We sell robot-arm tooling from a catalogue to university labs and small automation shops. They now ask for a dexterous robotic hand, left-handed, that can use objects made for people; we expect to sell 300 a year.

1. Four fingers and a thumb, 19 joints in all: three bends in each digit, a thumb that turns across the palm, and index, ring and little fingers that fan out. Knuckles and middle joints bend at least 70 degrees; the thumb turns at least 130.
2. No more than 340 mm from the arm's face to the longest fingertip. The palm, thumb aside, is at most 130 mm wide and 75 mm thick. Each digit reaches at least 95 mm from its knuckle.
3. Mass: 1,000 g.
4. Each straight digit presses with 10 N at its tip, and 12 N there does no harm. The closed hand holds 5 kg.
5. From flat to fist in 1.2 s, unloaded. Loaded movement lasts up to 4 s in any 20 s, but a grip may be held for hours and must stay closed if power fails.
6. Students will knock the fingers from behind. That must not break them.
7. The hand reports the force at each fingertip and the true position of every driven movement.
8. Supply is 24 V DC, 96 W at most, with CAN FD on the same four-pin M8 socket (IEC 61076-2-104, 4 A).
9. It mounts on an ISO 9409-1-31.5-4-M5 arm face: four M5 threads on a 31.5 mm circle, a 40 mm h8 collar and a 5 mm dowel.
10. Use is indoors and dry, without washdown.
11. A lab technician can exchange a finger with hand tools.
12. We have a general machine shop with sheet-metal work, plastics printing and an assembly room. Regular suppliers do moulding, casting, forging, gears, springs, finishing and circuit boards.

The designer's answer:

**What ten newtons asks of a finger**

I set the joint spacings at 44 and 27 mm, with 38 mm from the last joint to the tip: 109 mm of reach. I take the load just past the middle of the pad, 29 mm from the last joint, so 10 N acts 100 mm from the knuckle and asks 1.0 N m there. All five digits share these links, which makes 1,500 of each a year.

**Twelve drives for nineteen joints**

A small gearmotor with enough torque weighs 36 to 39 g. Nineteen would take about 710 g of a 1,000 g hand. So the end joint copies the middle joint through a crossed rope, and one drive fans three fingers through a crank and rods. That leaves two drives for each digit, one for thumb rotation and one for spread: 6 × 36 + 6 × 39 = 450 g. The price is that no end joint moves alone.

The drives can't sit in the fingers: the long unit is 60 mm from end to end and the first link has 44 mm between its axes. They go in the palm. Each finger's two 13 mm motors are set 11 mm apart across the palm and 7.2 mm apart in depth, so the pair takes 24 mm of the 26.5 mm finger pitch. Side by side they would take 26 mm and leave no room for a frame.

**Pulling rather than pushing**

Push rods would carry a knock on the finger's back straight into the gears. A rope only pulls: a finger pushed from behind folds, and the knuckle's rope goes slack. It stops at 81.5 degrees, where the first link meets lands on the knuckle block. Torsion springs open the joints. The knuckle's gives about 33 N mm when straight, against some 20 N mm of a level finger's weight, so the hand opens with very little force.

The rope is 0.8 mm UHMWPE braid, which breaks at 1,100 N. No wheel is under 8 mm across at the rope's centre, ten rope diameters. Steel rope usually wants about twice that, too much for a 20 mm finger.

**Rope forces at the joints**

The outer rope works two coupled joints on a 5 mm radius. Its pull is (10 × (56 + 29) + 20 of springs) / 5 = 174 N. It passes behind the knuckle axis at 4 mm. In front, a tight outer rope would curl the knuckle against little more than its spring whenever the object pushed back too lightly.

Behind the axis it loads the knuckle's own rope, which runs at 7 mm: (1,000 + 174 × 4 + 33) / 7 = 247 N. At 5 mm that would be 346 N, more than the drive gives.

**Gearmotors that hold without current**

Ten bending motors draw 5 × 0.36 + 5 × 0.27 = 3.2 A at rated load, which they stand for 5 s in 20. Holding a grip for hours that way would overheat them, and a power cut would drop the object. A 20:1 self-locking worm after 40:1 of planetary gears holds with no current and needs no brake. It wastes more than half the power.

- Knuckle: 3.9 mN m × 800 × 0.8 × 0.45 = 1.12 N m. On a drum of 4 mm radius, with 8% lost on the way, that is 258 N against 247 N. The thumb's need is estimated at 257 N, so its margin is almost nil.
- Outer joints: 0.83 N m gives 191 N against 174 N.
- Thumb rotation: 1.12 N m through 30 and 35 teeth, less 8%, gives 1.2 N m. A 10 N side load 107 mm out asks 1.07 N m.
- Spread: 0.83 N m at the crank. The little finger turns one for one with it, so at rated load its pad pushes sideways with 0.83 / 0.115 = 7 N.

Friction clutches slip at 1.6 and 1.2 N m and protect the worms. The knuckle's slips at 400 N on the drum. With friction the rope then holds up to 435 N at the joint, which takes 17 to 18 N at the pad.

**Bearings under rope pull**

The worst wheel is the thumb's knuckle pulley. Its rope wraps 153 degrees, so 258 N presses it with 1.94 × 258 = 500 N. That is far past a 3 mm ball bearing's static rating. A plain PEEK bush, 3 mm in bore and length, carries 500 / 9 = 56 MPa, and about 95 MPa when the clutch slips, of 150 allowed.

**Metal inside, plastic outside**

- Links, knuckle blocks and finger frames are milled from 7075. Zinc castings would suit the volume but weigh over twice as much. Pockets have cutter radii, and the seats of each axis are reamed in line.
- Finger covers are moulded in PC-ABS: 1,500 of each a year pay for a mould. The back covers have 1 mm walls and 2 degrees of draft.
- Palm shells and thumb cup are needed 300 times a year, so they are laser-sintered PA12, which needs no draft.
- The chassis is milled from 6061. Wheels are turned, the thumb gears hobbed.
- Gearmotors, bushes, pins, magnets and the socket are bought.

**Feeling and knowing**

Each pad is conductive rubber on 1 mm of foam over electrodes, so the board under it reads pressure and shear. Twelve Hall sensors read magnets at the ten driven bends, the thumb's swivel and the spread crank. They find the joints again after a clutch has slipped. Four fine wires run through each digit beside the ropes; the thumb's have their own hole in its journal. Six drive boards and a fused power board sit behind the motors and the chassis.

**Getting it onto the arm, and apart again**

A one-piece wrist would hide the arm's bolts. So the flange goes on first with four M5 screws, the hub is screwed to the flange, and the neck slides over the hub and takes five radial screws. Four fingertips pressing 12 N each, 270 mm above those screws, tip the neck with 13 N m. In the worst direction, over the neck's front edge, that puts about 190 N on a screw.

Each finger is built with its frame, drives and board as a module on two chassis screws. To exchange one, the back and heel shells come off, then the thumb module (four screws, five plugs), the palm shell, the spread rods that lie behind the finger, and its plug. The hand is then recalibrated.

**Check against the brief**

1. Joints: met, 19. Bends 80 degrees of 70 asked, thumb 150 of 130. Curled far across the palm, the thumb can hit a finger, so the controllers share the joints' angles over the bus and let it touch one only with its pad.
2. Size: met. 306 mm to the middle fingertip (limit 340), palm 113 mm wide (130), 66 mm deep over the socket (75), reach 109 mm (at least 95).
3. Mass: missed. The estimate is 1,140 g. The drives alone take 450 g and no cheap change saves 140 g, so the question for the buyer is whether 1,140 g will do.
4. Force: 10 N at the middle of the pad isn't shown yet for the fingers, as the knuckle's 258 N passes 247 N by only 4% and the losses must be measured; at the very end of the tip they press with less at rated load. There 10 N asks 1,050 / 5 = 210 N and (1,090 + 840 + 33) / 7 = 280 N of the ropes, so the controllers must go up to the current limit, which gives 230 and 299 N. The knuckle's 7% in hand rests on estimated losses, and 1.1² = 1.2 times the rated heat cuts the motors' 5 s in 20 to about 4, so force and heat there are to be tested. The thumb falls just short at rated load when it also lifts its own weight, and then needs part of the reserve up to the current limit; to be tested. Its pull with 10 N at the very end is still to be worked out against the 299 N. 12 N is below clutch slip; the links' strength is to be worked out at their weakest sections, then tested. Four pads at 10 N give 40 N against the 49 N of 5 kg, as the thumb presses the other way. So 5 kg must lie on the four middle links, 58 mm from the knuckles at most: 12.3 × 58 = 713 N mm each, where the clutches hold 17 × 100 = 1,700. The grip is to be tested.
5. Speed: met for the fingers. 150 degrees/s at the drum gives 86 at the knuckle, so 80 degrees take 0.93 s of the 1.2. The thumb's full turn takes 150 / 129 = 1.17 s, which leaves 0.03 s to start and stop, so its run-up must be calculated and a fist that needs all of it is to be tested. The drives' rating covers the duty up to rated load, and the worms hold without power. A grip held for hours is to be tested, as the braid creeps under load. The controllers wind a rope in when its joint opens or its pad's force falls. Without power they can't, so the test must include 5 kg in that state.
6. Knocks: to be tested. Blows from behind fold the finger; if its outer joints are already curled, the outer rope resists until its clutch slips. Sideways, the middle finger is locked and has no clutch. A knuckle already bent 80 degrees meets its stop after 1.5. What blow the stop's 0.6 mm lands and the lock's 2.5 mm peg can take must be worked out before release.
7. Sensing: met for all twelve drives. Spread is read at the crank, not at each finger; touch accuracy is to be tested.
8. Supply: met at 24 V and 4 A, as the controllers keep the sum of all currents under 4 A. CAN FD has the other two pins of the M8 socket.
9. Arm face: met, with four holes on a 31.5 mm circle, an H7 seat for the 40 mm collar, a 5 mm dowel hole and low-head M5 screws; ordinary heads would foul the hub.
10. Environment: met for dry rooms only, as the joints are open.
11. Finger exchange: met with hand tools, though much comes off first.
12. Making: the processes are those of the shop and its suppliers, but the buyer must say whether the shop's printing can sinter PA12.

The thumb's gears have about 0.1 mm of backlash, which is 1.2 mm at its pad.

The hand's release waits until the grip is tested, as a load could drop, until tip force, the thumb's speed and knocks are shown, and for the buyer's answers on mass and printing.

design.py (build123d, millimetres) builds the pieces and their assembly, and ends with product, the parts list, where each made piece names the folder of its shop programs. Its other words: bodies: what moves as one, the first standing still; joins: how the copies of a body hold; joints: a tree, each at 0 in the pose drawn; loops: pins that close a linkage; couples: gears, screws, belts and cables; springs: their two ends; cables: drawn only; order: each copy with the way it comes from, and how far; show: about six seconds of the product at work; stands: false if it is held, hung or bolted down; mounted: what a wall, door or bench holds; yearly: how many are made in a year; spec: the ratings, loads, sizes and flows of such a product; drives: what moves each axis; tools: tool points with their payload; harnesses: wires and cables with their ends, holds and runs, cut to length. Part 1 of 3:

FILE: design.py
"""A left dexterous hand: five tendon-driven digits, 19 joints, 12 gearmotors in the palm."""

import math
from bisect import bisect
from collections import defaultdict
from functools import cache

from build123d import *


# ---- Skeleton. Finger: x and z of the knuckle axis, lean of its drive module
FINGERS = {"index": (-34.5, 188, 0), "middle": (-8, 197, 3), "ring": (18.5, 188, 6), "little": (45, 174, 11)}
FINGER_Y, SPREAD_DROP = 9, 15
CHASSIS_Y, CHASSIS_FRONT, CHASSIS_BACK, RIM_Y, BAY_Y = (-7.5, -4.5), -11.8, 8, 1, -9.4
THUMB_AT, THUMB_OFFSET, THUMB_REST = (-24.5, -22.5, 117), 7, 15  # at both ends of its rotation the thumb stands 15 degrees off the palm, and bends clear of it
FIRST, MIDDLE, TIP, PAD_REACH = 44, 27, 38, 29
BEND_RANGE, THUMB_RANGE = 80, 150  # the grip covers meet just past full bend, the links' shoulders 2 to 3 degrees past straight
KNUCKLE_STOP, STOP_LAND = 81.5, 0.6  # a push on a finger's back folds it until the first link's chin meets a land on each of the knuckle's bars
SPREAD_RANGE = {"index": -15, "ring": 15, "little": 30}
POSE = {"index": (-5, 0, 0), "middle": (0, 60, 60), "ring": (5, 60, 60), "little": (10, 50, 40), "thumb": (5, 8, 0)}

# ---- Links. Own frame: X the joint axis, Z toward the tip, -Y the gripping side
HALF, FORK, TONGUE, GAP, CHANNEL = 8.6, 6.7, 6.55, 5.2, 4.6
INNER, BACK, SEAT = -7, 4.5, 1.5
EYE, BIG_EYE, STOP_GAP, RELIEF = 4.5, 5.5, 0.15, 6.3
CHIN = ((-BIG_EYE, 5.5), (INNER, 8.5))  # the first link's edge from its eye to the gripping side: y and z of both ends
BRIDGE, BRIDGE_END, BRIDGE_Y, ROOT_BRIDGE_END, TIP_BRIDGE = 8, 11.4, 2.5, 15, 4.2  # spring seats and rope anchors
ROOT_NOTCH, RIB = (-1.1, 11), (-1.4, 0, 7.8, 15.8)  # way of the outer rope past the root bridge: x, z; rib behind the middle link's anchor: x, y, z from and to
SIDE_POCKETS = {"first": (6.7, -5.8, 0.3, 11, 34.4), "middle": (7.5, -5.6, 0.3, 7.2, 19.8)}  # x of the floor, y and z from and to
WEB_Y, NARROW = -6, 3.3
PIN_D, PIN_LENGTH, TRUNNION_D, CUTTER_R, LEAD_IN, PIN_SINK = 3, 17, 4, 1.6, 0.3, 0.2
PRESS, DOWEL_PRESS = 0.01, 0.005  # pin seats are reamed under size, dowels are m6
STUB_PRESS = 0.02  # for overhung pins, which only their fit holds
PIN_SEAT, STUB_SEAT, TRUNNION_SEAT = PIN_D - PRESS, PIN_D - STUB_PRESS, TRUNNION_D - STUB_PRESS
# Plain bushes: bore, seat, length. The ropes' pull closes through them: 56 MPa at rated load and 95 when a clutch slips, of 150.
# They are drawn free: pressing closes the bore by the whole interference, and leaves the play
JOINT_BUSH, PULLEY_BUSH, SPREAD_BUSH, BUSH_PRESS, BUSH_PLAY = (PIN_D, 4.5, 2), (PIN_D, 4.5, 3), (TRUNNION_D, 5.5, 2.5), 0.04, 0.05
COVER_SCREWS = {"first": (5, (20, 28)), "middle": (6, (MIDDLE / 2,)), "tip": (6, (9.7,))}
PAD_ROOT, PAD_SLOPE, PAD_SIZE = (-7.8, 14), 12, (16, 24, 5.2)
CUSHION = (10.6, 16.6, 1, 1.5)  # foam between the pad and its electrodes: width, length, thickness, corner radius
CARRIER_Z, CARRIER_SCREW_X, PLUG_WINDOW, TIP_BACK = (21.8, 25.8), 2.2, (3.6, 13.5, 21), 3.6  # the pad unscrews and unplugs from the back
EAR_FRONT, EAR_BACK, EAR_R, EAR_ROOT_R = (-7.85, -5.3), (2.3, 5.15), 4.5, 4  # knuckle
EAR_TOP, BAR_BOTTOM, TAIL_Y, TAIL_HOLE = -8.5, -10, 10.2, (6.8, -7.8)

# ---- Finger covers
COVER_HALF, COVER_WALL, COVER_R, COVER_DRAFT = 9.9, 1, 3.4, 2
COVER_BACK, COVER_BACK_ROOT, COVER_BACK_TIP, COVER_EAR, SEAM = 7, 9, 5.6, 6, 0.3
COVER_CAPS = {"first": (15, -1.8, 3, 0.3), "tip": (10.4, 0, 0, 0.15)}  # round bosses over the joints: diameter, y, z, height
COVER_STEP = (13, 0.5)  # on the first cover's back: z, height
COVER_NOTCH = (6.9, 2.6)  # in its tail, for the thumb's guide pulley: half width, z
GRIP_HALF, GRIP_FLOOR, WELL_D, BOSS_D = 8.7, 1, 3.3, 3.1

# ---- Ropes, pulleys and springs
ROPE_D, ROPE_HOLE, KNOT_SEAT, KNOT_Y, DRILL_POINT = 0.8, 1, 2.2, 3.8, math.tan(math.radians(31))
SLEEVE, SLEEVE_SEAT, SLEEVE_Y = (2.5, 3.4), 2.6, 3.6  # end of a knuckle's rope: diameter and length
SPOOL_R, KNUCKLE_R, JOINT_R, IDLER_R = 4, 7, 5, 4  # to the rope's centre: no wheel is under ten ropes across
SHEAVE, GROOVE_R, LIP, WAIST_D, PULLEY_BORE, END_PLAY = 2, 0.5, 0.7, 5.6, 3.05, 0.05  # lip: the rim over the rope's centre
FLANKS, IDLER_FLANKS = (15, 15), (30, 0)  # degrees; a spread finger's ropes run into the pulley at up to 9, into the idler at up to 14
# Across a joint from +x: spring on the arbor that holds the magnet, sheave, idler's groove, idler's waist for the sensor wires
ARBOR, IDLER_LANE, IDLER_RIM, IDLER_DISC, WIRE_LANE = GAP - END_PLAY - SHEAVE / 2, -2.6, 2.5, 0.45, -4.38
IDLER_FACE, IDLER_LENGTH = -SHEAVE / 2 - END_PLAY, ARBOR - END_PLAY
KNUCKLE_LANE, GUIDE_WIDTH = 0.8, 2.4  # the knuckle's sheave stands over the middle of its bush, and clear of a spread finger's outer rope
PULLEY_END = KNUCKLE_LANE + PULLEY_BUSH[2] / 2
CUP_LENGTH = GAP - 2 * END_PLAY - PULLEY_END
KNUCKLE_ARBOR, KNUCKLE_MAGNET, JOINT_ARBOR, JOINT_MAGNET, MAGNET_PLAY = 12, (10, 4, 2), 7.8, (6, PIN_D, 3), 0.1  # magnets: diameter, bore, length
KEY_PIN, KEYS = (1, 4), {"Knuckle": (5.55, 310), "Joint": (3.55, 45)}  # a spring pin through the cheek clocks each magnet's arbor: radius, angle
ADJUSTER_AT, ADJUSTER, ADJUSTER_BORE = (-2, 3, FIRST - BRIDGE_END), 4, 0.9
# A rope runs straight from its pulley into its anchor, and stays on the pulley to full bend: lane, radius, angle at which it leaves
ANCHORS = {"first": (KNUCKLE_LANE, KNUCKLE_R, 117), "middle": (0, JOINT_R, 114), "tip": (ADJUSTER_AT[0], JOINT_R, 122)}
ANCHOR_SEATS = {"first": (SLEEVE_SEAT, SLEEVE_Y), "middle": (KNOT_SEAT, KNOT_Y), "tip": (KNOT_SEAT, KNOT_Y)}
TAB_HALF, MIDDLE_TAB, TIP_TAB = 1.8, 5.5, 6.4
# Guard pins stand 0.25 off the rims, so that a slack rope stays in its groove: radius, angle
GUARDS = {name: (radius + 1.7, angle) for name, radius, angle in (("knuckle", KNUCKLE_R, 212), ("thumb", KNUCKLE_R, 255), ("middle", JOINT_R, 114), ("end", JOINT_R, 215),
                                                                  ("upper guide", IDLER_R, 238), ("lower guide", IDLER_R, 198))}
GUARD_PIN, SHORT_GUARD_PIN, GUARD_SEAT, GUARD_LUG, GUARD_ROOM = (1.5, 13), (1.5, 8), 1.55, -8.8, 9.4
# Return springs, from straight to full bend: the knuckle's, of flat wire wound on edge, 33 to 87 N mm and 370 to 960 MPa; the others' 10 to 21 N mm and 490 to 1050 MPa.
KNUCKLE_SPRING = dict(material="stainless spring steel 301", wire=1.2, thick=0.4, radius=7.1, pitch=0.43, coils=6, leg=7.4, preload=65, seat=(EAR_BACK[0], -EAR_TOP))
JOINT_SPRING = dict(material="stainless spring steel 301", wire=0.6, radius=4.5, pitch=0.62, coils=5, leg=8.4, preload=70, seat=(BRIDGE_Y, BRIDGE))
SPOOL_D, SPOOL_LENGTH, SPOOL_DRUM, SPOOL_ANCHOR, SPOOL_SEAT = 10.6, 5.7, (0.7, 2.8), -3.7, 1.7
SPOOL_WAY, SPOOL_HORN = 1.2, 1.4  # the rope's dead end leaves the drum round a horn of this radius
DEAD_WRAP = 380  # degrees of rope that never leave the drum
ROLLER_D, ROLLER_HUB, ROLLER_BARREL, ROLLER_LENGTH = 2 * IDLER_R - ROPE_D, 3.2, (3.4, 7.9), 13
ROLLER_AT, ROLLER_PIN, ROLLER_SEAT, ROLLER_BORE = (5.9, -2.2), 2, 2.03, 2.05

# ---- Gearmotors. Own frame: X the output axis, the motor toward -Z
# Both have 40:1 of planetary gears (0.8 efficient) and a 20:1 self-locking worm (0.45), and their motors (0.7) slow from 20,000 to 15,000 rpm at rated load:
# 3.9 mN m from 0.36 A in the long one, 2.9 from 0.27 A in the other. Motor's length; N m rated, at the current limit and where the clutch slips; that limit
GEARMOTORS = {"Gearmotor": dict(motor=26, rated=0.83, peak=1, slip=1.2, amps=0.33), "Long gearmotor": dict(motor=31, rated=1.12, peak=1.3, slip=1.6, amps=0.42)}
WORM_CENTRES, CASE_HALF, CASE_Y, CASE_Z, CASE_BEVEL = 6.1, 5, (-12.6, 5.3), (-7, 8), (1.8, 5)
MOTOR_D, MOTOR_FACE, ENCODER, CLUTCH, CLUTCH_ROOM = 13, -18, 3, (6.5, 1.8), (7, 2)  # the clutch's disc springs and nut: diameter, height
SHAFT_D, SHAFT_END, SHAFT_FLAT, FLAT_PLAY, HUB_AT, D_PILOT = 4, 11.05, 1.5, 0.04, 5.3, 3
SPOOL_BUSH_AT, BUSH_PROUD = SHAFT_END + 0.1, 0.1  # beyond its two flats the output ends in a journal, for a bush outside the spool
JOURNAL_END = SPOOL_BUSH_AT + JOINT_BUSH[2]
CASE_TOP_HOLES = [(-3, y) for y in (-8.7, -3.5, 0)]
CASE_SIDE_HOLES = [(-10.2, -4.4), (2.6, 5.3)]

# ---- Finger frame. Own frame: Y the spread axis
FRAME_HALF, DECK, DECK_EAR, FRAME_Y, CHEEK, CHEEK_R, CHEEK_HALF = 11, (-10.5, -8), -14.9, (-14, 7.7), 2.4, 4.6, 7.9
FORK_Y = (-8, 5.3)
DRIVE_Y, DRIVE_STAGGER, LEG_X = -3, (5.5, 3.6), 6.5
DECK_HOLES = CASE_TOP_HOLES[:2], CASE_TOP_HOLES[::2]  # those of each gearmotor that lie clear of the cheeks
SPOOL_Z, LEG_HOLE_X = DECK[0] - CASE_Z[1], (LEG_X + FRAME_HALF) / 2
LUG_X, LUG_THICK, LUG_REACH = SPOOL_BUSH_AT + BUSH_PROUD - DRIVE_STAGGER[0], 2.4, 3.6  # seats of the spools' bushes
FOOT_HOLES, FOOT_END, FOOT_Y, LEG_Y = (-25, -38), -41, -6.4, 2

# ---- Boards: width, length, thickness, corner radius
DRIVE_BOARD, POWER_BOARD = (22, 40, 1, 1), (48, 24, 1.2, 1)
ANGLE_BOARD, HALL_BOARD, TOUCH_BOARD = (6.2, 27.4, 0.8, 1), (6.2, 15, 0.8, 1), (12.6, 20.5, 0.8, 4)
# The angle board's flag (x from, x to, y from, y to) takes a sensor past the rope, to 8 mm from the middle joint's magnet: 8 mT or more at both sensors
ANGLE_BOARD_Z, ANGLE_FLAG, ANGLE_SENSORS = 21.3, (-4.9, -1.2, 11.2, 18.4), [(0, -11.3), (-3.05, 16)]
DRIVE_BOARD_Z, DRIVE_BOARD_HOLES = -49, [(-LEG_HOLE_X, 8), (-LEG_HOLE_X, -8)]
THUMB_BOARD_AT, BASE_BOARD_AT, POWER_BOARD_AT = (16, 8, 63), (-14.5, 14.2, 63), (-2, 1, 51.5)
POWER_HOLES = [*((BASE_BOARD_AT[0] + v, BASE_BOARD_AT[2] + u) for u, v in DRIVE_BOARD_HOLES)]
# Sockets and wire pads, in each board's own frame
DRIVE_SOCKETS = {"J1": (-6, -16.6), "J2": (-5.2, -16.8), "J3": (5.2, -16.8), "J4": (-6.8, 16.8)}
POWER_SOCKETS = {"index": (19, 8.9, 180), "middle": (9.3, 8.9, 180), "ring": (-0.4, 8.9, 180), "little": (-18.5, 8.9, 180), "thumb": (-20.9, -1.2, 270), "base": (20.9, -6, 90)}
POWER_INLET, ANGLE_PADS, HALL_PADS, TOUCH_SOCKET = (-0.75, -0.4), {"J1": (0, -1.8), "J2": (0, 1.8)}, {"J1": (0, -5.8), "J2": (0, 5.8)}, (0, -6.9)

# ---- Thumb base
JOURNAL_D, BLOCK_Z, BLOCK_R = 10, (78, 89), 7.7
SWIVEL_BUSH, BUSH_FLANGE = (JOURNAL_D, 12, 4), (15, 1)  # the upper flange takes the ropes' pull from the swivel's neck: 25 MPa when the clutches slip
SWIVEL_BASE, SWIVEL_END, CLIP_GROOVE = (11, 14), 42.5, (40.1, 41.2)  # below the thumb's knuckle axis
SWIVEL_SHOULDER, SWIVEL_REAR = THUMB_AT[2] - BLOCK_Z[1] - BUSH_FLANGE[1], -13
SWIVEL_NECK, NECK_FLAT, CLIP_D = 12, 5.1, 9.6
ROPE_WAY, WIRE_WAY = (5, -0.6, -7.2), (1.8, 2.6, -4.8)  # separate holes down the journal: diameter, x, z
SPRING_BAR, GUIDE_AT, GUIDE_PIN = (0.6, 4.8), (9.2, -2.7), 6  # the guide pulley leads the outer rope behind the knuckle's axis
GUIDE_BOSS, GUIDE_RIB, GUIDE_REACH = (6.5, -4.7, 0.8), 0.95, 5.8  # its pin stands in a boss (y, z from and to) and a rib, across a slot
GUIDE_SLOT = [IDLER_LANE + s * (GUIDE_WIDTH / 2 + END_PLAY) for s in (-1, 1)]
CUP_SCREWS, CUP_FLOOR = [(-5.5, 1.8), (5.5, 1.8)], 1.2
MODULE, GEAR_TEETH, PINION_TEETH, GEAR_WIDTH, GEAR_Z, BACKLASH = 0.5, 35, 30, 3.5, 90.3, 0.05
PINION_HUB, PINION_SCREW = (9, 3), 4.7  # hub: diameter, length
GEAR_CENTRES, MESH_ANGLE = MODULE * (GEAR_TEETH + PINION_TEETH) / 2, 6
THUMB_SHELF, THUMB_SENSOR = GEAR_Z - HUB_AT - CASE_HALF, (-25, 94.5)
# The knuckle's rope rises straight into the journal, the outer one over a second guide pulley in the plane of its drum
THUMB_SPOOLS, THUMB_LEAN, LOWER_GUIDE = [(THUMB_AT[0] - SPOOL_R, 61.4), (-12.7, 48.9)], 3, (-18.7, -21, 57.4)
THUMB_PLATE, SHELF_WELL, THUMB_FRAME_SCREWS = 2, 5, [(-39.5, 62), (-39.1, 81), (-37.3, 91.3), (-25, 50)]
BRACKET_Y, BRACKET_THICK = CHASSIS_Y[0] - THUMB_PLATE - CASE_HALF - SPOOL_BUSH_AT - BUSH_PROUD, 2
BRACKET_HOLES, BRACKET_LEDGE, BRACKET_LUG, LUG_RELIEF = [(-34.2, 81), (-8.8, 76), (-3.8, 76)], (-36.4, -31.2), (-11.2, -1.8, 74), (-20.5, 75.8)

# ---- Spread linkage: crank radius, lever arm
CRANK_AT, CRANK_RANGE, CRANK_DRAWN, CRANK_ARM, CRANK_ROOT, CRANK_SCREW, CRANK_HUB = (3, 8, 80), 30, 10, 3, 2.2, 4, 8
LINKAGE = {"index": (3.8, 7.5), "ring": (9.4, -18.6), "little": (15, -14.9)}
LEVER_THICK, LEVER_SINK, ROD_THICK, ROD_NECK, ROD_EYE, ROD_PIN = 2, 1.15, 1.5, 3.4, 5.2, 3
ROD_BELLY = {"index": 7, "ring": 4, "little": 4}  # against buckling
LOCK_PEG, LOCK_ARM, LOCK_BOSS = 2.5, 6.7, 2.2
ROD_Y = FINGER_Y + TAIL_Y + LEVER_THICK

# ---- Wrist. The flange is bolted to the arm first, then the hub to the flange; the hand goes on the hub by the neck's radial screws
FLANGE_D, FLANGE_TOP = 52, 8.5
# The tool's side of ISO 9409-1-31.5-4-M5: through holes for four low-head M5 screws, an H7 seat for the arm's 40 h8 collar, and the dowel's hole
BOLT_CIRCLE, BOLT_HOLE, BOLT_WELL, PILOT, INDEX_PIN = 31.5, 5.5, (9, 3.7), (40, 2), 5
FLANGE_POCKET = (11, 4.8, 14.3)  # between the bolts, under the hub: diameter, depth, radius
HUB_D, HUB_TOP, HUB_BORE, HUB_FLOOR, HUB_PILOT, HUB_CIRCLE, HUB_SLOT = 34, 20, 25, 11, (10, 2), 17, 10
NECK_D, NECK_SCREW_Z, NECK_SCREWS = 42, 16.5, range(-210, 90, 60)
SOCKET_AT = (0, 20, 15.3)  # on a flat at the back of the neck
RING_D, RING_Z = 53, (22, 27)
RING_BORE, RING_RECESS = 38, (47, 2)  # recess: diameter, floor
NECK_DECK, NECK_TOP, NECK_BORE, NECK_HOLE, NECK_SINK, SOCKET_D = (24, 27), 36, 32, 9, (2.7, 1.75), 8
NECK_LUG = (12, 27.5)  # two lugs take the shells' screws: width, z of the foot
FOOT_SCREWS = [(x, y) for x in (-9.5, 9.5) for y in (-4, 4)]
# Spines from the wrist to the finger frames: top, width, and for each its (x, z) and the finger beside whose foot it ends
SPINE_Y, SPINE_WIDTH = 0, 3.5
SPINES = [([(-45.75, 93.5), (-45.75, 110)], "index"), ([(-11.25, 39), (-11.25, 42), (-19, 71), (-19, 118)], "middle"), ([(10.5, 39), (8, 72)], None),
          ([(5.3, 93), (5.3, 108)], "ring"), ([(18, 39), (18, 42), (24, 60), (24, 94)], "little")]
SPINE_LAP = [(-4.45, -47), (-4.45, -27.5)]  # its run beside the foot, in that finger's frame
SPINE_ROOTS = [[(-6, 39), (-11.25, 39), (-15.5, 58)], [(6, 39), (10.5, 39), (6.5, 72)]]  # the inner spines widen into the wrist's foot

# ---- Palm. Rows: z, left edge, right edge, fullness of the section
OUTLINE = [(27, -25.8, 25.8, 2), (31, -27.5, 26.8, 2), (36, -33.5, 28.8, 2.2), (41, -39.5, 32.3, 2.5), (48, -46, 39.6, 3),
           (56, -51, 48.4, 3.6), (64, -53.5, 55.3, 4.2), (72, -54.8, 57.6, 4.7), (87, -55, 58, 5.4), (110, -55, 58, 6), (210, -55, 58, 6)]
# Depth of the palm in front of the seam, by height, at these x
COLUMNS = (-55, -28, -5, 16, 36, 58)
HEEL = [(27, 25.8, 25.8, 25.8, 25.8, 25.8, 25.8), (33, 26, 26, 26, 26, 26, 26), (42, 29, 30.5, 30, 27.5, 29, 27), (55, 33.5, 34.8, 32, 29, 31, 29),
        (75, 35, 36, 33, 28.5, 31, 30), (88, 35, 36.6, 33.5, 27, 29.4, 26), (95, 34.5, 36.6, 32.5, 22.5, 21, 17), (100, 33, 35.2, 30.3, 14, 13, 12.5)]
PALM = [(100, 11, 10.2, 11.5, 12, 12, 12), (112, 11, 10.2, 12, 13.5, 13.5, 13), (126, 12.8, 10.7, 12.2, 14, 15, 14.5), (140, 14.6, 12.8, 12.8, 14.5, 15.5, 15),
        (152, 15, 13.6, 13.6, 15.7, 15.5, 15), (166, 15, 14, 14.4, 15.7, 15.5, 15), (210, 15, 14, 14.4, 15.7, 15.5, 15)]
SHOULDER = [(-40, 1), (-27, 0.97), (-19, 0.78), (-12, 0.46), (-7, 0.25), (0, 0.22)]  # share of that depth left below each knuckle
PALM_TOP = [(-60, 175.5), (-46, 175.5, 3), (-42, 180.3, 4), (-23, 180.3, 2), (-20.5, 190, 3), (4, 190, 3), (6.5, 180, 2), (30, 180, 3),
            (34, 166, 2), (51.3, 166, 2.5), (52.3, 157.5, 1), (63, 157.5)]
COWL_TOP = [(-60, 175.5), (-49, 175.5, 3), (-44, 188, 5), (-24, 188, 4), (-19, 196, 5), (3, 196, 5), (8, 188, 4), (30, 188, 5),
            (37, 175, 4), (48, 175, 4), (52.3, 157.5, 1), (63, 157.5)]
BACK_DEPTH, COWL_Y, WALL, BACK_WALL, CREASE_Z, SHELL_GAP = 26, 16.5, 2, 1.6, 100, 0.15
RIB_DEPTH, RIB_GROOVE, PALM_RIB_PITCH, HEEL_RIB_PITCH = 0.8, 2, 3.4, 3
PALM_BEAD = (1.7, 1.2, 0.7)  # the rim along the palm's top edge: its width, and the width and depth of the groove under it
PALM_SCREWS = [(7, 158, CHASSIS_FRONT), (40, 136, CHASSIS_FRONT), (-1.8, 112.7, CHASSIS_Y[0])]  # x, z, seat
FLUSH_SCREW, FLUSH_HEAD = (-29.7, 152, CHASSIS_FRONT), 1.6  # countersunk, where the bent thumb passes
WRIST_SCREW_Z, SHELL_FLOOR = 32.6, 1.4
HEEL_SCREWS = [(-43.7, 86, CHASSIS_Y[0]), (0, WRIST_SCREW_Z, -RING_BORE / 2)]
BACK_SCREWS = [(-47.5, 93.5, CHASSIS_BACK), (50.5, 84.5, CHASSIS_BACK), (0, WRIST_SCREW_Z, RING_BORE / 2),
               (FINGERS["middle"][0], FINGERS["middle"][1] - SPREAD_DROP, ROD_Y + 1)]

PITCH = {1.6: 0.35, 2: 0.4, 2.5: 0.45, 3: 0.5, 8: 0.5}
CUT, KEEP = Mode.SUBTRACT, Mode.INTERSECT
X, Y, Z = Vector(1, 0, 0), Vector(0, 1, 0), Vector(0, 0, 1)
SIDES = (-1, 1)


# ======================================================================== Features
def outline(corners):
    """A sketch through corners (u, v) or (u, v, radius)."""
    points, ends = [Vector(c[0], c[1]) for c in corners], []
    for k, (p, c) in enumerate(zip(points, corners)):
        a, b = (points[k - 1] - p).normalized(), (points[(k + 1) % len(points)] - p).normalized()
        r, half = c[2] if len(c) > 2 else 0, math.radians(a.get_angle(b)) / 2
        ends.append((p + a * (r / math.tan(half)), p + (a + b).normalized() * (r / math.sin(half) - r), p + b * (r / math.tan(half))) if r else (p,))
    with BuildSketch(mode=Mode.PRIVATE) as sketch:
        with BuildLine():
            for before, corner in zip([ends[-1], *ends], ends):
                if (before[-1] - corner[0]).length > 1e-6:
                    Line(before[-1], corner[0])
                if len(corner) > 1:
                    ThreePointArc(*corner)
        make_face()
    return sketch.sketch


def rect(u0, u1, v0, v1, r=0):
    return [(u0, v0, r), (u1, v0, r), (u1, v1, r), (u0, v1, r)]


def mirrored(half):
    """The corners of an outline that is symmetric about u = 0."""
    return [*half, *((-c[0], *c[1:]) for c in reversed(half))]


def side(corners, x0, x1, mode=Mode.ADD):
    """Extrudes an outline in (y, z) from x0 to x1."""
    return extrude(Plane.YZ.offset(x0) * outline(corners), x1 - x0, dir=X, mode=mode)


def front(corners, y0, y1, mode=Mode.ADD):
    """Extrudes an outline in (x, z) from y0 to y1."""
    return extrude(Plane.XZ.offset(-y0) * outline(corners), y1 - y0, dir=Y, mode=mode)


def plan(corners, z0, z1, mode=Mode.ADD):
    """Extrudes an outline in (x, y) from z0 to z1."""
    return extrude(Plane.XY.offset(z0) * outline(corners), z1 - z0, dir=Z, mode=mode)


def turned(corners, mode=Mode.ADD, at=Location()):
    """Revolves an outline in (radius, z) about Z."""
    return revolve(at * (Plane.XZ * outline(corners)), Axis.Z.located(at), mode=mode)


def along(start, way):
    return Plane(Vector(start), z_dir=way).location


def boss(d, start, way, length, mode=Mode.ADD, draft=0):
    """A round boss, or with CUT a hole; with draft it widens from its start."""
    turned([(0, 0), (d / 2, 0), (d / 2 + length * math.tan(math.radians(draft)), length), (0, length)], mode, along(start, way))


def hole(d, start, way, depth, sink=0):
    """A hole, its mouth countersunk by sink."""
    boss(d, start, way, depth, CUT)
    if sink:
        turned([(0, 0), (d / 2 + sink, 0), (d / 2, sink), (0, sink)], CUT, along(start, way))


def tapped(d, start, way, depth):
    """A blind thread with the tap drill's run-out."""
    hole(d, start, way, depth)
    hole(d - PITCH[d], start, way, depth + 2 * PITCH[d])


def polar(radius, degrees):
    return radius * math.cos(math.radians(degrees)), radius * math.sin(math.radians(degrees))


def between(rows, at):
    """The row at this value of the first column, on smooth curves that never overshoot."""
    at = min(max(at, rows[0][0]), rows[-1][0])
    k = min(bisect([r[0] for r in rows], at), len(rows) - 1) - 1
    h = rows[k + 1][0] - rows[k][0]
    t, out = (at - rows[k][0]) / h, []
    for i in range(1, len(rows[0])):
        rates = [(rows[j + 1][i] - rows[j][i]) / (rows[j + 1][0] - rows[j][0]) for j in (max(k - 1, 0), k, min(k + 1, len(rows) - 2))]
        p, q = (2 * a * b / (a + b) if a * b > 0 else 0 for a, b in zip(rates, rates[1:]))
        out.append((1 + 2 * t) * (1 - t) ** 2 * rows[k][i] + t * (1 - t) ** 2 * h * p + t * t * (3 - 2 * t) * rows[k + 1][i] + t * t * (t - 1) * h * q)
    return out


# ======================================================================== Palm shells
def heel_depth(x, z):
    return between(list(zip(COLUMNS, between(HEEL, z))), x)[0]


def palm_depth(x, z):
    knuckle_z = between([f[:2] for f in FINGERS.values()], x)[0]
    return between(list(zip(COLUMNS, between(PALM, z))), x)[0] * between(SHOULDER, z - knuckle_z)[0]


def back_depth(x, z):
    return BACK_DEPTH


# Each skin: depth, side of the seam, fullest section, heights of its sections
SKINS = {"heel": (heel_depth, -1, 3.4, [27 + (CREASE_Z - 27) * k / 24 for k in range(25)]),
         "palm": (palm_depth, -1, 6, [CREASE_Z - 2 + 5 * k for k in range(20)]),
         "back": (back_depth, 1, 6, [27 + 4.5 * k for k in range(40)])}


def skin_point(name, turn, z):
    depth, way, fullest, _ = SKINS[name]
    x0, x1, n = between(OUTLINE, z)
    n = 2 + (n - 2) * (fullest - 2) / 4
    c, s = math.cos(turn), math.sin(turn)
    r = (abs(c) ** n + abs(s) ** n) ** (-1 / n)
    x = (x0 + x1) / 2 + (x1 - x0) / 2 * r * c
    return Vector(x, way * depth(x, z) * r * s, z)


@cache
def skin(name, inset=0.0):
    """The solid between the seam and one shell's outer face, or a face inset from it."""
    _, way, _, heights = SKINS[name]
    sections = []
    for z in heights:
        points = []
        for k in range(21):
            turn = math.pi * k / 20
            p = skin_point(name, turn, z)
            run = skin_point(name, turn + 0.01, z) - skin_point(name, turn - 0.01, z)
            inward = Vector(-run.Y, run.X, 0).normalized() * way
            low, high = max(z - 2, heights[0]), min(z + 2, heights[-1])
            slope = (skin_point(name, turn, high) - skin_point(name, turn, low)).dot(inward) / (high - low)
            points.append(p + inward * (inset * min(math.hypot(1, slope), 1.7)))
        if inset:  # keeps the inner face clear of the seam where the shell is shallow
            points = [Vector(p.X, way * max(way * p.Y, 0.25 * min(k, 20 - k, 5)), z) for k, p in enumerate(points)]
        past = Vector(0, -way * (1 + inset), 0)
        rim = Wire.make_polygon([points[-1], points[-1] + past, points[0] + past, points[0]], close=False)
        sections.append(Wire([Edge.make_spline(points, parameters=list(range(21))), *rim.edges()]))
    return Solid.make_loft(sections)


def grooves(name, wave, heights, field):
    """The V grooves between a shell's ribs: the wave (x, rise) at these heights, each as long as the field's row (z, x0, x1)."""
    face, cutters = max(skin(name).faces(), key=lambda f: f.area), []
    for z in heights:
        x0, x1 = between(field, z)
        rails, count = [[], [], []], max(round((x1 - x0) / 4), 6)
        for k in range(count + 1):
            x = (x0 + x1) / 2 + (x1 - x0) / 2 * math.sin(2.4 * k / count - 1.2) / math.sin(1.2)
            p, normal = face.find_intersection_points(Axis((x, -60, z + between(wave, x)[0]), Y))[0]
            out = normal if normal.Y < 0 else -normal
            across = (Z - out * out.Z).normalized() * 0.7 * RIB_GROOVE
            for rail, at in zip(rails, (out * 0.4 * RIB_DEPTH - across, out * -RIB_DEPTH, out * 0.4 * RIB_DEPTH + across)):
                rail.append(p + at)
        edges = [Edge.make_spline(rail, parameters=list(range(count + 1))) for rail in rails]
        ends = [Face(Wire.make_polygon([rail[k] for rail in rails])) for k in (0, -1)]
        cutters.append(Solid(Shell([*ends, *(Face.make_surface_from_curves(edges[k - 1], edges[k]) for k in range(3))])))
    return cutters


def below(top, inset=0):
    """A sketch of all that lies under a top edge."""
    sketch = outline([(top[0][0], 0), *top, (top[-1][0], 0)])
    return Plane.XZ * (Face(sketch.face().outer_wire().offset_2d(-inset)) if inset else sketch)


def under_top(inset=0):
    """All that lies under the deck between the fingers and under the cowl behind the knuckles."""
    with BuildPart(mode=Mode.PRIVATE) as part:
        extrude(Pos(0, COWL_Y + inset, 0) * below(PALM_TOP, inset), 60, dir=-Y)
        extrude(Pos(0, COWL_Y + inset, 0) * below(COWL_TOP, inset), 20, dir=Y)
    return part.part


def finger_openings():
    """Cuts the room in which each knuckle swings; the little finger's runs into the ring finger's."""
    for name, (x, z, _) in FINGERS.items():
        swing = SPREAD_DROP * math.sin(math.radians(SPREAD_RANGE.get(name, 0)))
        plan(rect(x - 10.9 - 3.5 * (name == "little") + min(swing, 0), x + 10.9 + max(swing, 0), -2.2, ROD_Y + 0.6, 1.5), z - SPREAD_DROP - 4, z + 5, CUT)


def screw_wells(name, screws, wall=WALL):
    """Posts that stand on their seats (x, z, y), each with a well for a screw's head."""
    way = Y * SKINS[name][1]
    with BuildPart(mode=Mode.PRIVATE) as posts:
        for x, z, y in screws:
            boss(6.6, (x, y, z), way, 40)
        add(skin(name, wall - 0.5), mode=KEEP)
    add(posts.part)
    with BuildPart(mode=Mode.PRIVATE) as wells:
        for x, z, y in screws:
            turned([(0, -1), (1.2, -1), (1.2, SHELL_FLOOR), (2.2, SHELL_FLOOR), (2.2, 40), (0, 40)], at=along((x, y, z), way))
    add(wells.part, mode=CUT)


def seam_tabs(heights):
    """Tabs that reach across the seam and keep the back shell in line."""
    for z in heights:
        for edge, s in zip(between(OUTLINE, z), (1, -1)):
            plan([(edge + s * u, y) for u, y in ((1, -3), (3.4, -3), (3.4, 2.5), (2.4, 2.5), (BACK_WALL + 0.25, 1.5), (BACK_WALL + 0.25, -0.3), (1, -0.3))], z - 4, z + 4)


@cache
def make_palm_shell():
    wave = [(-60, 1), (-25, 1), (5, -0.5), (35, -3), (62, -3)]
    field = [(109, -1, 48), (116, -5, 53), (126, -9, 54), (130, -13, 54), (133, -50, 54), (156, -50, 54), (160, -50, 48), (164, -50, 48), (167, -50, 30),
             (171, -50, 29), (174, -43, 28), (178, -39, 26), (181, -19, 3), (188, -18, 2)]
    with BuildPart() as part:
        add(skin("palm") & under_top())
        rim, groove, depth = PALM_BEAD
        with BuildPart(mode=Mode.PRIVATE) as relief:
            extrude(Pos(0, -3, 0) * (below(PALM_TOP, rim) - below(PALM_TOP, rim + groove)), 20, dir=-Y)
            front(rect(-53, 56, 140, 200), -30, 0, KEEP)
            add(skin("palm", depth), mode=CUT)
        add(relief.part, mode=CUT)
        add(skin("palm", WALL) & under_top(WALL), mode=CUT)
        front(rect(-70, 70, CREASE_Z + 2 * SHELL_GAP, 220), -50, -SHELL_GAP, KEEP)
        finger_openings()
        seam_tabs((108, 126))
        screw_wells("palm", PALM_SCREWS)
        x, z, y = FLUSH_SCREW
        boss(6.6, (x, y, z), -Y, 1)
        front(rect(-35, 4, 147, 162, 2), y, 0, CUT)  # lies on the chassis' rib
        turned([(0, -1), (1.1, -1), (1.1, FLUSH_HEAD - 1.14), (2.3, FLUSH_HEAD + 0.06), (2.3, 5), (0, 5)], CUT, along((x, y, z), -Y))
        add(grooves("palm", wave, [109.5 + PALM_RIB_PITCH * k for k in range(23)], field), mode=CUT, clean=False)
    return part.part


@cache
def make_heel_shell():
    """The heel of the palm. It parts from the palm shell in the crease, so that it goes on past the thumb."""
    wave = [(-60, 5), (-42, 1), (-20, -1), (15, 1), (38, -1), (62, -8)]
    field = [(39, -16, 10), (43, -29, 22), (48, -39, 31), (56, -47, 40), (66, -51.5, 49), (76, -52, 54), (88, -52, 54), (94, -51, 50), (97, -44, 36)]
    heights = [39.5 + HEEL_RIB_PITCH * k for k in range(20)]
    x, y, _ = THUMB_AT
    with BuildPart() as part:
        add(skin("heel"))
        add(skin("heel", WALL).split(Plane.XY.offset(CREASE_Z - WALL), Keep.BOTTOM), mode=CUT)
        front(rect(-70, 70, RING_Z[1] + 2 * SHELL_GAP, 220), -50, -SHELL_GAP, KEEP)
        plan(rect(-52.5, 55.5, CHASSIS_Y[0] - 0.4, 20, 6), CREASE_Z - 3, CREASE_Z + 1, CUT)
        plan(rect(x - 6.6, x + 6.6, y - 6.6, 10, 6.6), CREASE_Z - 3, CREASE_Z + 1, CUT)
        hole(MODULE * (GEAR_TEETH + 2) + 1.2, (x, y, GEAR_Z - 0.6), Z, GEAR_WIDTH + 1.2)
        u, v, w = SWIVEL_DRIVE[0].position
        plan(rect(u - 2.5, u + 2.5, v - 2.5, 0, 2.4), CREASE_Z - 3, w + JOURNAL_END + 0.5, CUT)
        seam_tabs((77,))
        screw_wells("heel", HEEL_SCREWS)
        add(grooves("heel", wave, heights, field), mode=CUT, clean=False)
        with BuildPart(mode=Mode.PRIVATE) as vents:
            for z, reach in zip(heights[2:5], (13, 16, 13)):
                for s in SIDES:
                    ends = [(u, z + between(wave, u)[0]) for u in (2 + s, 2 + s * reach)]
                    front([*((u, v - 0.85, 0.5) for u, v in ends), *((u, v + 0.85, 0.5) for u, v in ends[::-1])], -40, -20)
        add(vents.part, mode=CUT, clean=False)
    return part.part


@cache
def make_back_shell():
    """The back of the hand."""
    with BuildPart() as part:
        add(skin("back") & under_top())
        add(skin("back", BACK_WALL) & under_top(WALL), mode=CUT)
        front(rect(-70, 70, RING_Z[1] + 2 * SHELL_GAP, 220), SHELL_GAP, 50, KEEP)
        finger_openings()
        screw_wells("back", BACK_SCREWS, BACK_WALL)
    return part.part


@cache
def make_thumb_cup():
    """The cover round the thumb's swivel, in the frame of the thumb's knuckle."""
    floor = THUMB_AT[2] - CREASE_Z - 0.4
    with BuildPart() as part:
        loft([Plane.XZ.offset(-y) * outline(mirrored([(10.2, rear, r), (10.2, 12, 4)])) for y, rear, r in ((floor, -14.4, 5), (-2, -17, 9))])
        side([(-2, -20), (-2, -8), (2, -8, 4), (9.6, -3.4, 2), (9.6, 12), (floor, 10, 6), (floor, -20)], -11, 11, KEEP)
        front(rect(-HALF - 0.3, HALF + 0.3, SWIVEL_REAR - 0.3, 5.3, 3.3), -3, SWIVEL_BASE[1], CUT)
        hole(SWIVEL_NECK + 0.6, (0, floor, -THUMB_OFFSET), -Y, 5)
        for x, z in CUP_SCREWS:
            hole(1.9, (x, floor, z), -Y, 5)
            hole(3.6, (x, floor, z), -Y, floor - SWIVEL_BASE[1] - CUP_FLOOR)
        hole(1.2, (-11, 12, -1), X, 22)
    return part.part


# ======================================================================== Finger covers and pad
def cover_screws(link):
    x, heights = COVER_SCREWS[link]
    return [(s * x, z) for z in heights for s in SIDES]


def arch(half, top, r, rim, draft):
    """Corners of a cover's section: half wide at y = 0, drafted from the rim to a top with round edges."""
    lean = math.tan(math.radians(draft)) * math.copysign(1, top)
    return mirrored([(half - rim * lean, rim), (half - top * lean, top, r)])


@cache
def back_form(link, inset=0.0):
    """The outside of a white cover before its edges are trimmed, or with inset the room in it."""
    half, r = COVER_HALF - inset, COVER_R - inset
    with BuildPart(mode=Mode.PRIVATE) as part:
        if link == "tip":
            flare = 16 * math.tan(math.radians(COVER_DRAFT))
            nose = mirrored([(half + flare, -20), (half + flare, TIP - inset + flare, 7.5 - inset)])
            face = (Plane.XZ.offset(16) * outline(nose)).face()
            extrude(face if face.normal_at().Y > 0 else -face, 30, taper=COVER_DRAFT)
            fall = (COVER_BACK - COVER_BACK_TIP) / (TIP - 12)
            side([(-20, -30), (COVER_BACK - inset, -30), (COVER_BACK - inset, 12, 150), (COVER_BACK - inset - 40 * fall, 52), (-20, 52)], -15, 15, KEEP)
            fillet([e for e in part.edges() if e.bounding_box().min.Y > 2 and e.center().Z > -15 and (abs(e.center().X) > 1 or e.center().Z > 30)], r)
        else:
            fall = (COVER_BACK_ROOT - COVER_BACK) / FIRST * (link == "first")
            loft([Plane.XY.offset(z) * outline(arch(half, COVER_BACK - inset + fall * (FIRST - z), r, -16, COVER_DRAFT)) for z in (-20, 64)], ruled=True)
    return part.part


def pad_y(z):
    return PAD_ROOT[0] + (z - PAD_ROOT[1]) * math.tan(math.radians(PAD_SLOPE))


# Side outlines of the white covers, from the back of the near end along the rim to the back of the far end
COVER_EDGES = {
    "first": [(11, 0), (3, -7, 7), (-4.5, -7, 6.5), (-9.3, 3, 1), (INNER, 7.5, 3), (INNER, 35, 5), (-COVER_EAR, 39, 5),
              (-COVER_EAR, FIRST + COVER_EAR, COVER_EAR), (1.2, FIRST + COVER_EAR, 4), (11, FIRST + 0.5)],
    "middle": [(11, 0.5 + SEAM), (2.1, COVER_EAR + SEAM, COVER_EAR), (-2, COVER_EAR + SEAM), (INNER, 8, 0.6),
               (INNER, MIDDLE - 8, 0.6), (-2, MIDDLE - COVER_EAR - SEAM), (2.6, MIDDLE - COVER_EAR - SEAM, COVER_EAR), (11, MIDDLE + 1.7 - SEAM)],
    "tip": [(11, 1.8), (2.1, -COVER_EAR, 5), (-COVER_EAR, -COVER_EAR, COVER_EAR), (-COVER_EAR, 5, 3), (INNER, 7.5, 3), PAD_ROOT,
            (pad_y(TIP + 2), TIP + 2), (11, TIP + 2)],
}


def back_cover(link):
    with BuildPart() as part:
        add(back_form(link))
        if link in COVER_CAPS:
            d, y, z, height = COVER_CAPS[link]
            with BuildPart(mode=Mode.PRIVATE) as caps:
                boss(d, (-12, y, z), X, 24)
                plan(arch(COVER_HALF + height, 9, 0, -12, 1), -10, 14, KEEP)
            add(caps.part)
        if link == "first":  # the back steps up past the knuckle, and runs out toward the middle joint
            z, height = COVER_STEP
            top = COVER_BACK_ROOT - (COVER_BACK_ROOT - COVER_BACK) * z / FIRST
            loft([Plane.XY.offset(at) * outline(arch(COVER_HALF - 0.2, y, COVER_R, 0, COVER_DRAFT))
                  for at, y in ((z - 1, top - 0.2), (z, top + height), (FIRST, COVER_BACK - 0.2))], ruled=True)
        if link == "tip":  # the nail
            with BuildPart(mode=Mode.PRIVATE) as nail:
                loft([Plane.XZ.offset(-y) * outline(rect(-5.4 - e, 5.4 + e, 16 - e, 34.6 + e, 3.8 + e)) for y, e in ((5, 0), (8, 0.6))])
                add(Pos(0, -0.15, 0) * back_form(link), mode=CUT)
            add(nail.part, mode=CUT)
        add(back_form(link, COVER_WALL), mode=CUT)
        side(COVER_EDGES[link], -12, 12, KEEP)
        if link == "first":
            front(rect(-COVER_NOTCH[0], COVER_NOTCH[0], -12, COVER_NOTCH[1], 1.5), 0, 12, CUT)
        with BuildPart(mode=Mode.PRIVATE) as posts:
            for x, z in cover_screws(link):
                boss(BOSS_D, (x, SEAT, z), Y, 8, draft=1)
            add(back_form(link, COVER_WALL / 2), mode=KEEP)
        add(posts.part)
        with BuildPart(mode=Mode.PRIVATE) as cores:  # the screws' pilot holes go down to the wall
            for x, z in cover_screws(link):
                boss(1.28, (x, SEAT, z), Y, 8, draft=-0.5)
            add(back_form(link, COVER_WALL), mode=KEEP)
        add(cores.part, mode=CUT)
    return part.part


@cache
def make_first_cover():
    return back_cover("first")


@cache
def make_middle_cover():
    return back_cover("middle")


@cache
def make_tip_cover():
    return back_cover("tip")


# Grey covers: z of the foot, z of the crest, y of the crest, grooves
GRIPS = {"first": ((10.5, 36), (17.5, 31), -15, [14.1 + 2.2 * k for k in range(9)]),
         "middle": ((7.4, MIDDLE - 7.4), (10.6, MIDDLE - 10.6), -12.8, [MIDDLE / 2 - 1.1, MIDDLE / 2 + 1.1]),
         "tip": ((RELIEF, 13.8), (10.8, 13.2), -12.8, [11.4])}


def mound(link, inset=0.0):
    """A grey cover's outer form, or a form inset from it."""
    foot, crest, top, _ = GRIPS[link]
    with BuildPart(mode=Mode.PRIVATE) as part:
        loft([Plane.XZ.offset(-y) * outline(rect(inset - half, half - inset, z0 + inset, z1 - inset))
              for y, half, (z0, z1) in ((INNER, GRIP_HALF, foot), (top + inset, GRIP_HALF - 0.4, crest))], ruled=True)
        fillet([e for e in part.edges() if e.center().Y < INNER - 0.1], {"first": 3, "middle": 2.2, "tip": 1.2}[link] - inset / 2)
    return part.part


def grip_cover(link):
    (_, _, top, ribs), reach = GRIPS[link], 10 if link == "first" else 3.2
    with BuildPart() as part:
        add(mound(link))
        with BuildPart(mode=Mode.PRIVATE) as tread:
            for z in ribs:
                side([(INNER - 2, z - 0.25), (INNER - 2, z + 0.25), (top - 1, z + 0.45), (top - 1, z - 0.45)], -reach, reach)
            add(mound(link, 0.35), mode=CUT)
        add(tread.part, mode=CUT)
        if link != "tip":
            with BuildPart(mode=Mode.PRIVATE) as room:
                add(mound(link, 1.6))
                for x, z in cover_screws(link):
                    boss(WELL_D + 1.9, (x, INNER, z), -Y, 9, CUT, draft=1)
            add(room.part, mode=CUT)
        else:
            loft([Plane.XZ.offset(-y) * outline(rect(-3.2 - e, 3.2 + e, 0, 9.6 + e, 1.5)) for y, e in ((INNER, 0), (top - 1, 0.2))], mode=CUT)
        for x, z in cover_screws(link):
            hole(1.8, (x, INNER, z), -Y, 2)
            boss(WELL_D, (x, INNER - GRIP_FLOOR, z), -Y, 9, CUT, draft=1)
    return part.part


@cache
def make_first_grip():
    return grip_cover("first")


@cache
def make_middle_grip():
    return grip_cover("middle")


@cache
def make_tip_collar():
    return grip_cover("tip")


@cache
def make_tip_pad():
    """Conductive, carbon-filled rubber, in the touch board's frame: the earthed plate that a load moves over the board's electrodes."""
    w, l, h = PAD_SIZE
    with BuildPart() as part:
        face = outline(mirrored([(w / 2, -l / 2), (w / 2, l / 2, 7)])).face()
        extrude(face if face.normal_at().Z > 0 else -face, h, taper=4)
        fillet([e for e in part.edges().group_by(Axis.Z)[-1] if e.center().Y > 1 - l / 2], 4)
        add(make_touch_board(), mode=CUT)
        add(Pos(0, 0, TOUCH_BOARD[2]) * make_pad_cushion(), mode=CUT)
    return part.part


@cache
def make_pad_cushion():
    w, l, t, corner = CUSHION
    with BuildPart(mode=Mode.PRIVATE) as part:
        plan(rect(-w / 2, w / 2, -l / 2, l / 2, corner), 0, t)
    return part.part


@cache
def make_pad_carrier():
    """Bonded under the touch board, in the tip link's frame: two screws from the back hold the pad by it."""
    with BuildPart() as part:
        side([*((pad_y(z), z) for z in CARRIER_Z), *((BRIDGE_Y, z) for z in CARRIER_Z[::-1])], 0.2 - CHANNEL, CHANNEL - 0.2)
        chamfer(part.edges().filter_by(Axis.Z), 0.5)
        for x, z in carrier_screws():
            hole(1.25, (x, BRIDGE_Y, z), -Y, 10)
    return part.part


def carrier_screws():
    return [(s * CARRIER_SCREW_X, sum(CARRIER_Z) / 2) for s in SIDES]


# ======================================================================== Links
def fork(z, way):
    """Cuts the slot and the bush seats of a fork whose link runs from z toward way."""
    front(rect(-FORK, FORK, z - 10 * way, z + BRIDGE * way, CUTTER_R), -10, 10, CUT)
    for s in SIDES:
        hole(JOINT_BUSH[1], (s * HALF, 0, z), X * -s, HALF, PIN_SINK)


def pin_seats(z, guard, key=None):
    """The holes in a tongue for a joint's pin, its rope guard and the key of its magnet."""
    for s in SIDES:
        hole(PIN_SEAT, (s * TONGUE, 0, z), X * -s, TONGUE, PIN_SINK)
    hole(GUARD_SEAT, Vector(-HALF, *polar(*GUARDS[guard])) + Z * z, X, 2 * HALF)
    if key:
        hole(KEY_PIN[0], (TONGUE, *polar(*KEYS[key])), -X, TONGUE - GAP)


def guard_lug(z, eye, slope, reach):
    """Corners of a tongue's end, from its eye down a slope to the lug that holds a guard pin."""
    y = -eye * math.tan(math.radians(slope / 2))
    return [(eye, z + eye, eye), (y, z + eye, eye), (reach, z + eye + (reach - y) * math.tan(math.radians(slope)), 1.5)]


def anchor(link, y):
    """The point at this y of the line on which a rope leaves its pulley and ends in a link."""
    lane, radius, angle = ANCHORS[link]
    cos, sin = polar(1, angle)
    return Vector(lane, y, (radius - y * cos) / sin)


def link_holes(link):
    """Holes for the covers' screws, and for the rope with the seat of its end; pockets that lighten the sides."""
    for x, z in cover_screws(link):
        hole(1.8, (x, INNER, z), Y, 12)
    (d, y), out = ANCHOR_SEATS[link], anchor(link, 1) - anchor(link, 0)
    turned([(0, -d / 2 * DRILL_POINT), (d / 2, 0), (d / 2, 3.5), (0, 3.5)], CUT, along(anchor(link, y), out))
    hole(ROPE_HOLE, anchor(link, y), -out, 2.8)
    if link in SIDE_POCKETS:
        floor, *span = SIDE_POCKETS[link]
        for s in SIDES:
            side(rect(*span, 2.1), s * floor, s * HALF, CUT)

@cache
def make_first_link():
    low, far = COVER_SCREWS["first"][1][0], FIRST - BRIDGE_END
    with BuildPart() as part:
        side([(BIG_EYE, -BIG_EYE, 1.2), (-BIG_EYE, -BIG_EYE, BIG_EYE), (*CHIN[0], 3.2), CHIN[1], (INNER, FIRST - 7), (-EYE, FIRST - 4.4, 3.2),
              (-EYE, FIRST + EYE, EYE), (3.3, FIRST + EYE), (BACK, FIRST + 3), (BACK, far), (SEAT, far),
              (SEAT, low - 3.4), (BIG_EYE - 0.5, low - 3.4), (BIG_EYE, BRIDGE, 3)], -HALF, HALF)
        fork(0, 1)
        fork(FIRST, -1)
        # Room for the rope guard, and the rope channel: under a bridge at each end, over the web that carries the angle board
        front(rect(-FORK, FORK, 0, GUARD_ROOM, CUTTER_R), INNER, SEAT, CUT)
        front(rect(-GAP, GAP, 0, ROOT_BRIDGE_END + 2, CUTTER_R), INNER, SEAT, CUT)
        front(rect(NARROW, FORK, 0, GUARD_ROOM, CUTTER_R), INNER, BRIDGE_Y, CUT)
        front(rect(-GAP, ROOT_NOTCH[0], 0, ROOT_BRIDGE_END + 2, CUTTER_R), INNER, BRIDGE_Y, CUT)
        front(rect(IDLER_LANE - 1.8, ROOT_NOTCH[0], 0, ROOT_NOTCH[1], CUTTER_R), SEAT, 10, CUT)
        front(rect(-GAP, GAP, far - 2, FIRST, CUTTER_R), INNER, SEAT, CUT)
        front(rect(0, GAP, far - 2, FIRST, CUTTER_R), INNER, BRIDGE_Y, CUT)
        front(rect(-NARROW, NARROW, ROOT_BRIDGE_END, far, CUTTER_R), WEB_Y, BIG_EYE, CUT)
        link_holes("first")
        hole(2, ADJUSTER_AT, Z, ADJUSTER)
    return part.part


@cache
def make_middle_link():
    shoulder, mid = EYE + STOP_GAP, MIDDLE / 2
    with BuildPart() as part:
        side([(-EYE, mid), (-EYE, -EYE, EYE), (EYE, -EYE, EYE), *guard_lug(MIDDLE, EYE, 60, INNER), (INNER, mid)], -TONGUE, TONGUE)
        end = [(BACK, shoulder), (-EYE, shoulder), (INNER, RELIEF + 0.4)]
        side([*end, *((y, MIDDLE - z) for y, z in reversed(end))], -HALF, HALF)
        x, y, z0, z1 = RIB
        front(rect(-CHANNEL, CHANNEL, 0, MIDDLE), INNER, y, CUT)
        for start, stop in ((-10, BRIDGE_END - 0.2), (z1, MIDDLE + 10)):
            front(rect(-GAP, GAP, start, stop, CUTTER_R), INNER, y, CUT)
        # A rib under the back carries the anchor's tab; the coupling rope and the wires pass beside it, the springs' legs before and behind
        front([(GAP, -10), (GAP, BRIDGE_END - 0.2, CUTTER_R), (TAB_HALF, BRIDGE_END - 0.2, CUTTER_R), (TAB_HALF, z0, 0.8), (x, z0, 0.8), (x, z1, 1.5), (GAP, z1, CUTTER_R),
               (GAP, MIDDLE + 10), (-CHANNEL, MIDDLE + 10), (-CHANNEL, -10)], INNER, BRIDGE_Y, CUT)
        for start, stop in ((-10, BRIDGE_END - 0.2), (z1, MIDDLE + 10)):
            front(rect(-GAP, x, start, stop, CUTTER_R), INNER, BRIDGE_Y, CUT)
        front([(-GAP, -10), (GAP, -10), (GAP, BRIDGE + 0.2, 1.1), (TAB_HALF, BRIDGE + 0.2, 1.1), (TAB_HALF, MIDDLE_TAB, 0.8), (-TAB_HALF, MIDDLE_TAB, 0.8),
               (-TAB_HALF, BRIDGE + 1, 1.1), (-GAP, BRIDGE + 1, 1.1)], 0, 10, CUT)
        front(rect(-GAP, GAP, MIDDLE - BRIDGE, MIDDLE + 10, 1.1), 0, 10, CUT)
        for s in SIDES:
            front(rect(s * TIP_BRIDGE, s * 12, BRIDGE_END, MIDDLE - BRIDGE_END, 1.9), SEAT, 10, CUT)
        pin_seats(0, "middle", "Joint")
        pin_seats(MIDDLE, "end")
        link_holes("middle")
    return part.part


@cache
def make_tip_link():
    end, post = TIP - 3.5, COVER_SCREWS["tip"][1][0]
    with BuildPart() as part:
        side([(BACK, -3), (3.3, -EYE), (-EYE, -EYE, EYE), (-EYE, 4.4, 3.2), (INNER, 7), (INNER, PAD_ROOT[1]), PAD_ROOT, (pad_y(end), end), (TIP_BACK, end), (TIP_BACK, 16, 3.2), (BACK, 14)], -HALF, HALF)
        front(mirrored([(HALF, -10), (HALF, 14), (6.3, 17, 3.2), (6.3, end, 4.5)]), -10, 10, KEEP)
        fork(0, 1)
        front(rect(-CHANNEL, CHANNEL, 0, end - 2.5, 2.6), -10, BRIDGE_Y, CUT)
        front([(-TIP_BRIDGE, post), (-TIP_BRIDGE, TIP_TAB, 0.8), (0, TIP_TAB, 0.8), (0, BRIDGE - 0.3, 1.1), (3, post)], BRIDGE_Y, BACK)  # the anchor's tab
        for s in SIDES:
            side(rect(SEAT, 10, post - 3.3, post + 2.1), s * TIP_BRIDGE, s * HALF, CUT)
        half, z0, z1 = PLUG_WINDOW
        front(rect(-half, half, z0, z1, CUTTER_R), 0, 10, CUT)
        for x, z in carrier_screws():
            hole(1.8, (x, TIP_BACK, z), -Y, 2)
        link_holes("tip")
    return part.part


@cache
def make_knuckle():
    """The cross piece between a finger's spread and bending axes."""
    shoulder = -BIG_EYE - STOP_GAP
    root, tip = (Vector(*end).rotate(Axis.Z, KNUCKLE_STOP) for end in CHIN)
    stop = [(y, root.Y + (y - root.X) * (tip.Y - root.Y) / (tip.X - root.X)) for y in (GUARD_LUG, GUARD_LUG + STOP_LAND)]
    with BuildPart() as part:
        front(mirrored([(EAR_R, -SPREAD_DROP - EAR_R, EAR_R), (EAR_R, BAR_BOTTOM, EAR_ROOT_R), (HALF, BAR_BOTTOM), (HALF, EAR_TOP)]), EAR_FRONT[0], EAR_BACK[1])
        side(rect(EAR_FRONT[1], EAR_BACK[0], -25, 0), -HALF, HALF, CUT)
        for s in SIDES:
            side([(EAR_FRONT[0], BAR_BOTTOM), (EAR_FRONT[0], -7.4), (GUARD_LUG, -6, 1.5), *stop, (-7.2, shoulder, 3.2), (TAIL_Y, shoulder), (TAIL_Y, BAR_BOTTOM)], s * GAP, s * HALF)
            side([(5, shoulder), *guard_lug(0, 5, 55, GUARD_LUG), (GUARD_LUG, -6, 1.5), (EAR_FRONT[0], -7.4), (-5, shoulder)], s * GAP, s * TONGUE)
            tapped(2, (s * TAIL_HOLE[0], TAIL_Y, TAIL_HOLE[1]), -Y, 4.8)
        plan(rect(KNUCKLE_LANE - 2.4, KNUCKLE_LANE + 2.4, EAR_FRONT[1] - 0.5, 0, CUTTER_R), BAR_BOTTOM, 0, CUT)  # way of the knuckle's rope
        pin_seats(0, "knuckle", "Knuckle")
        for y, way in ((EAR_FRONT[0], Y), (EAR_BACK[1], -Y)):
            hole(TRUNNION_SEAT, (0, y, -SPREAD_DROP), way, 3, PIN_SINK)
    return part.part


UPPER_GUARD = Vector(-HALF, *GUIDE_AT) + Vector(0, *polar(*GUARDS["upper guide"]))


@cache
def make_thumb_swivel():
    """The thumb's knuckle on a journal that its ropes and wires pass along."""
    shoulder, (top, base), r, rear = -BIG_EYE - STOP_GAP, SWIVEL_BASE, JOURNAL_D / 2, SWIVEL_REAR
    crest, z0, z1 = GUIDE_BOSS
    cheek = [(-1, rear), (-3.7, -9.3, 1.5), (-5, -3, 4), (-5, 5, 5), (2.1, 5, 5), (6.3, z1, 3), (top, z1), (top, rear)]
    neck = SWIVEL_NECK / 2 - 0.015
    with BuildPart() as part:
        front([(-TONGUE, z0 - 3), (-GAP, z0 - 3), (-GAP, z0 - 1.4, 2.1), (GUIDE_SLOT[0], z0), (GUIDE_SLOT[0], z1), (-TONGUE, z1)], crest, top)
        side(rect(crest, top, z0, z1), GUIDE_SLOT[1], GUIDE_SLOT[1] + GUIDE_RIB)
        for s in SIDES:
            side(cheek, s * GAP, s * TONGUE)
            side(rect(-1, top, rear, shoulder), s * GAP, s * HALF)
        front([(SPRING_BAR[0], rear), (SPRING_BAR[0], EAR_TOP), (GAP, EAR_TOP, 1.9), (GAP, shoulder), (TONGUE, shoulder), (TONGUE, rear)], EAR_BACK[0], SPRING_BAR[1])
        side(rect(top, base, rear, 5), -HALF, HALF)
        front(mirrored([(HALF, rear, 3), (HALF, 5, 2.6)]), -6, base, KEEP)
        pin_seats(0, "thumb", "Knuckle")
        hole(PIN_SEAT, (-TONGUE, *GUIDE_AT), X, TONGUE)
        hole(GUARD_SEAT, UPPER_GUARD, X, HALF)
        turned([(0, base), (neck, base), (neck, SWIVEL_SHOULDER), (r, SWIVEL_SHOULDER), (r, CLIP_GROOVE[0]),
                *((CLIP_D / 2, z) for z in CLIP_GROOVE), (r, CLIP_GROOVE[1]), (r, SWIVEL_END - LEAD_IN), (r - LEAD_IN, SWIVEL_END), (0, SWIVEL_END)], at=along((0, 0, -THUMB_OFFSET), Y))
        front(rect(*GUIDE_SLOT, GUIDE_AT[1] - GUIDE_REACH, GUIDE_AT[1] + GUIDE_REACH, GUIDE_WIDTH / 2), crest, base + 0.1, CUT)
        for d, x, z in ROPE_WAY, WIRE_WAY:
            hole(d, (x, SWIVEL_END, z), -Y, SWIVEL_END - top, PIN_SINK)
        front(rect(-r, r, rear - 1, -THUMB_OFFSET - NECK_FLAT), THUMB_AT[2] - GEAR_Z - GEAR_WIDTH, SWIVEL_SHOULDER, CUT)  # the flat that the gear drives
        for x, z in CUP_SCREWS:
            hole(1.6, (x, base, z), -Y, base - top)
    return part.part
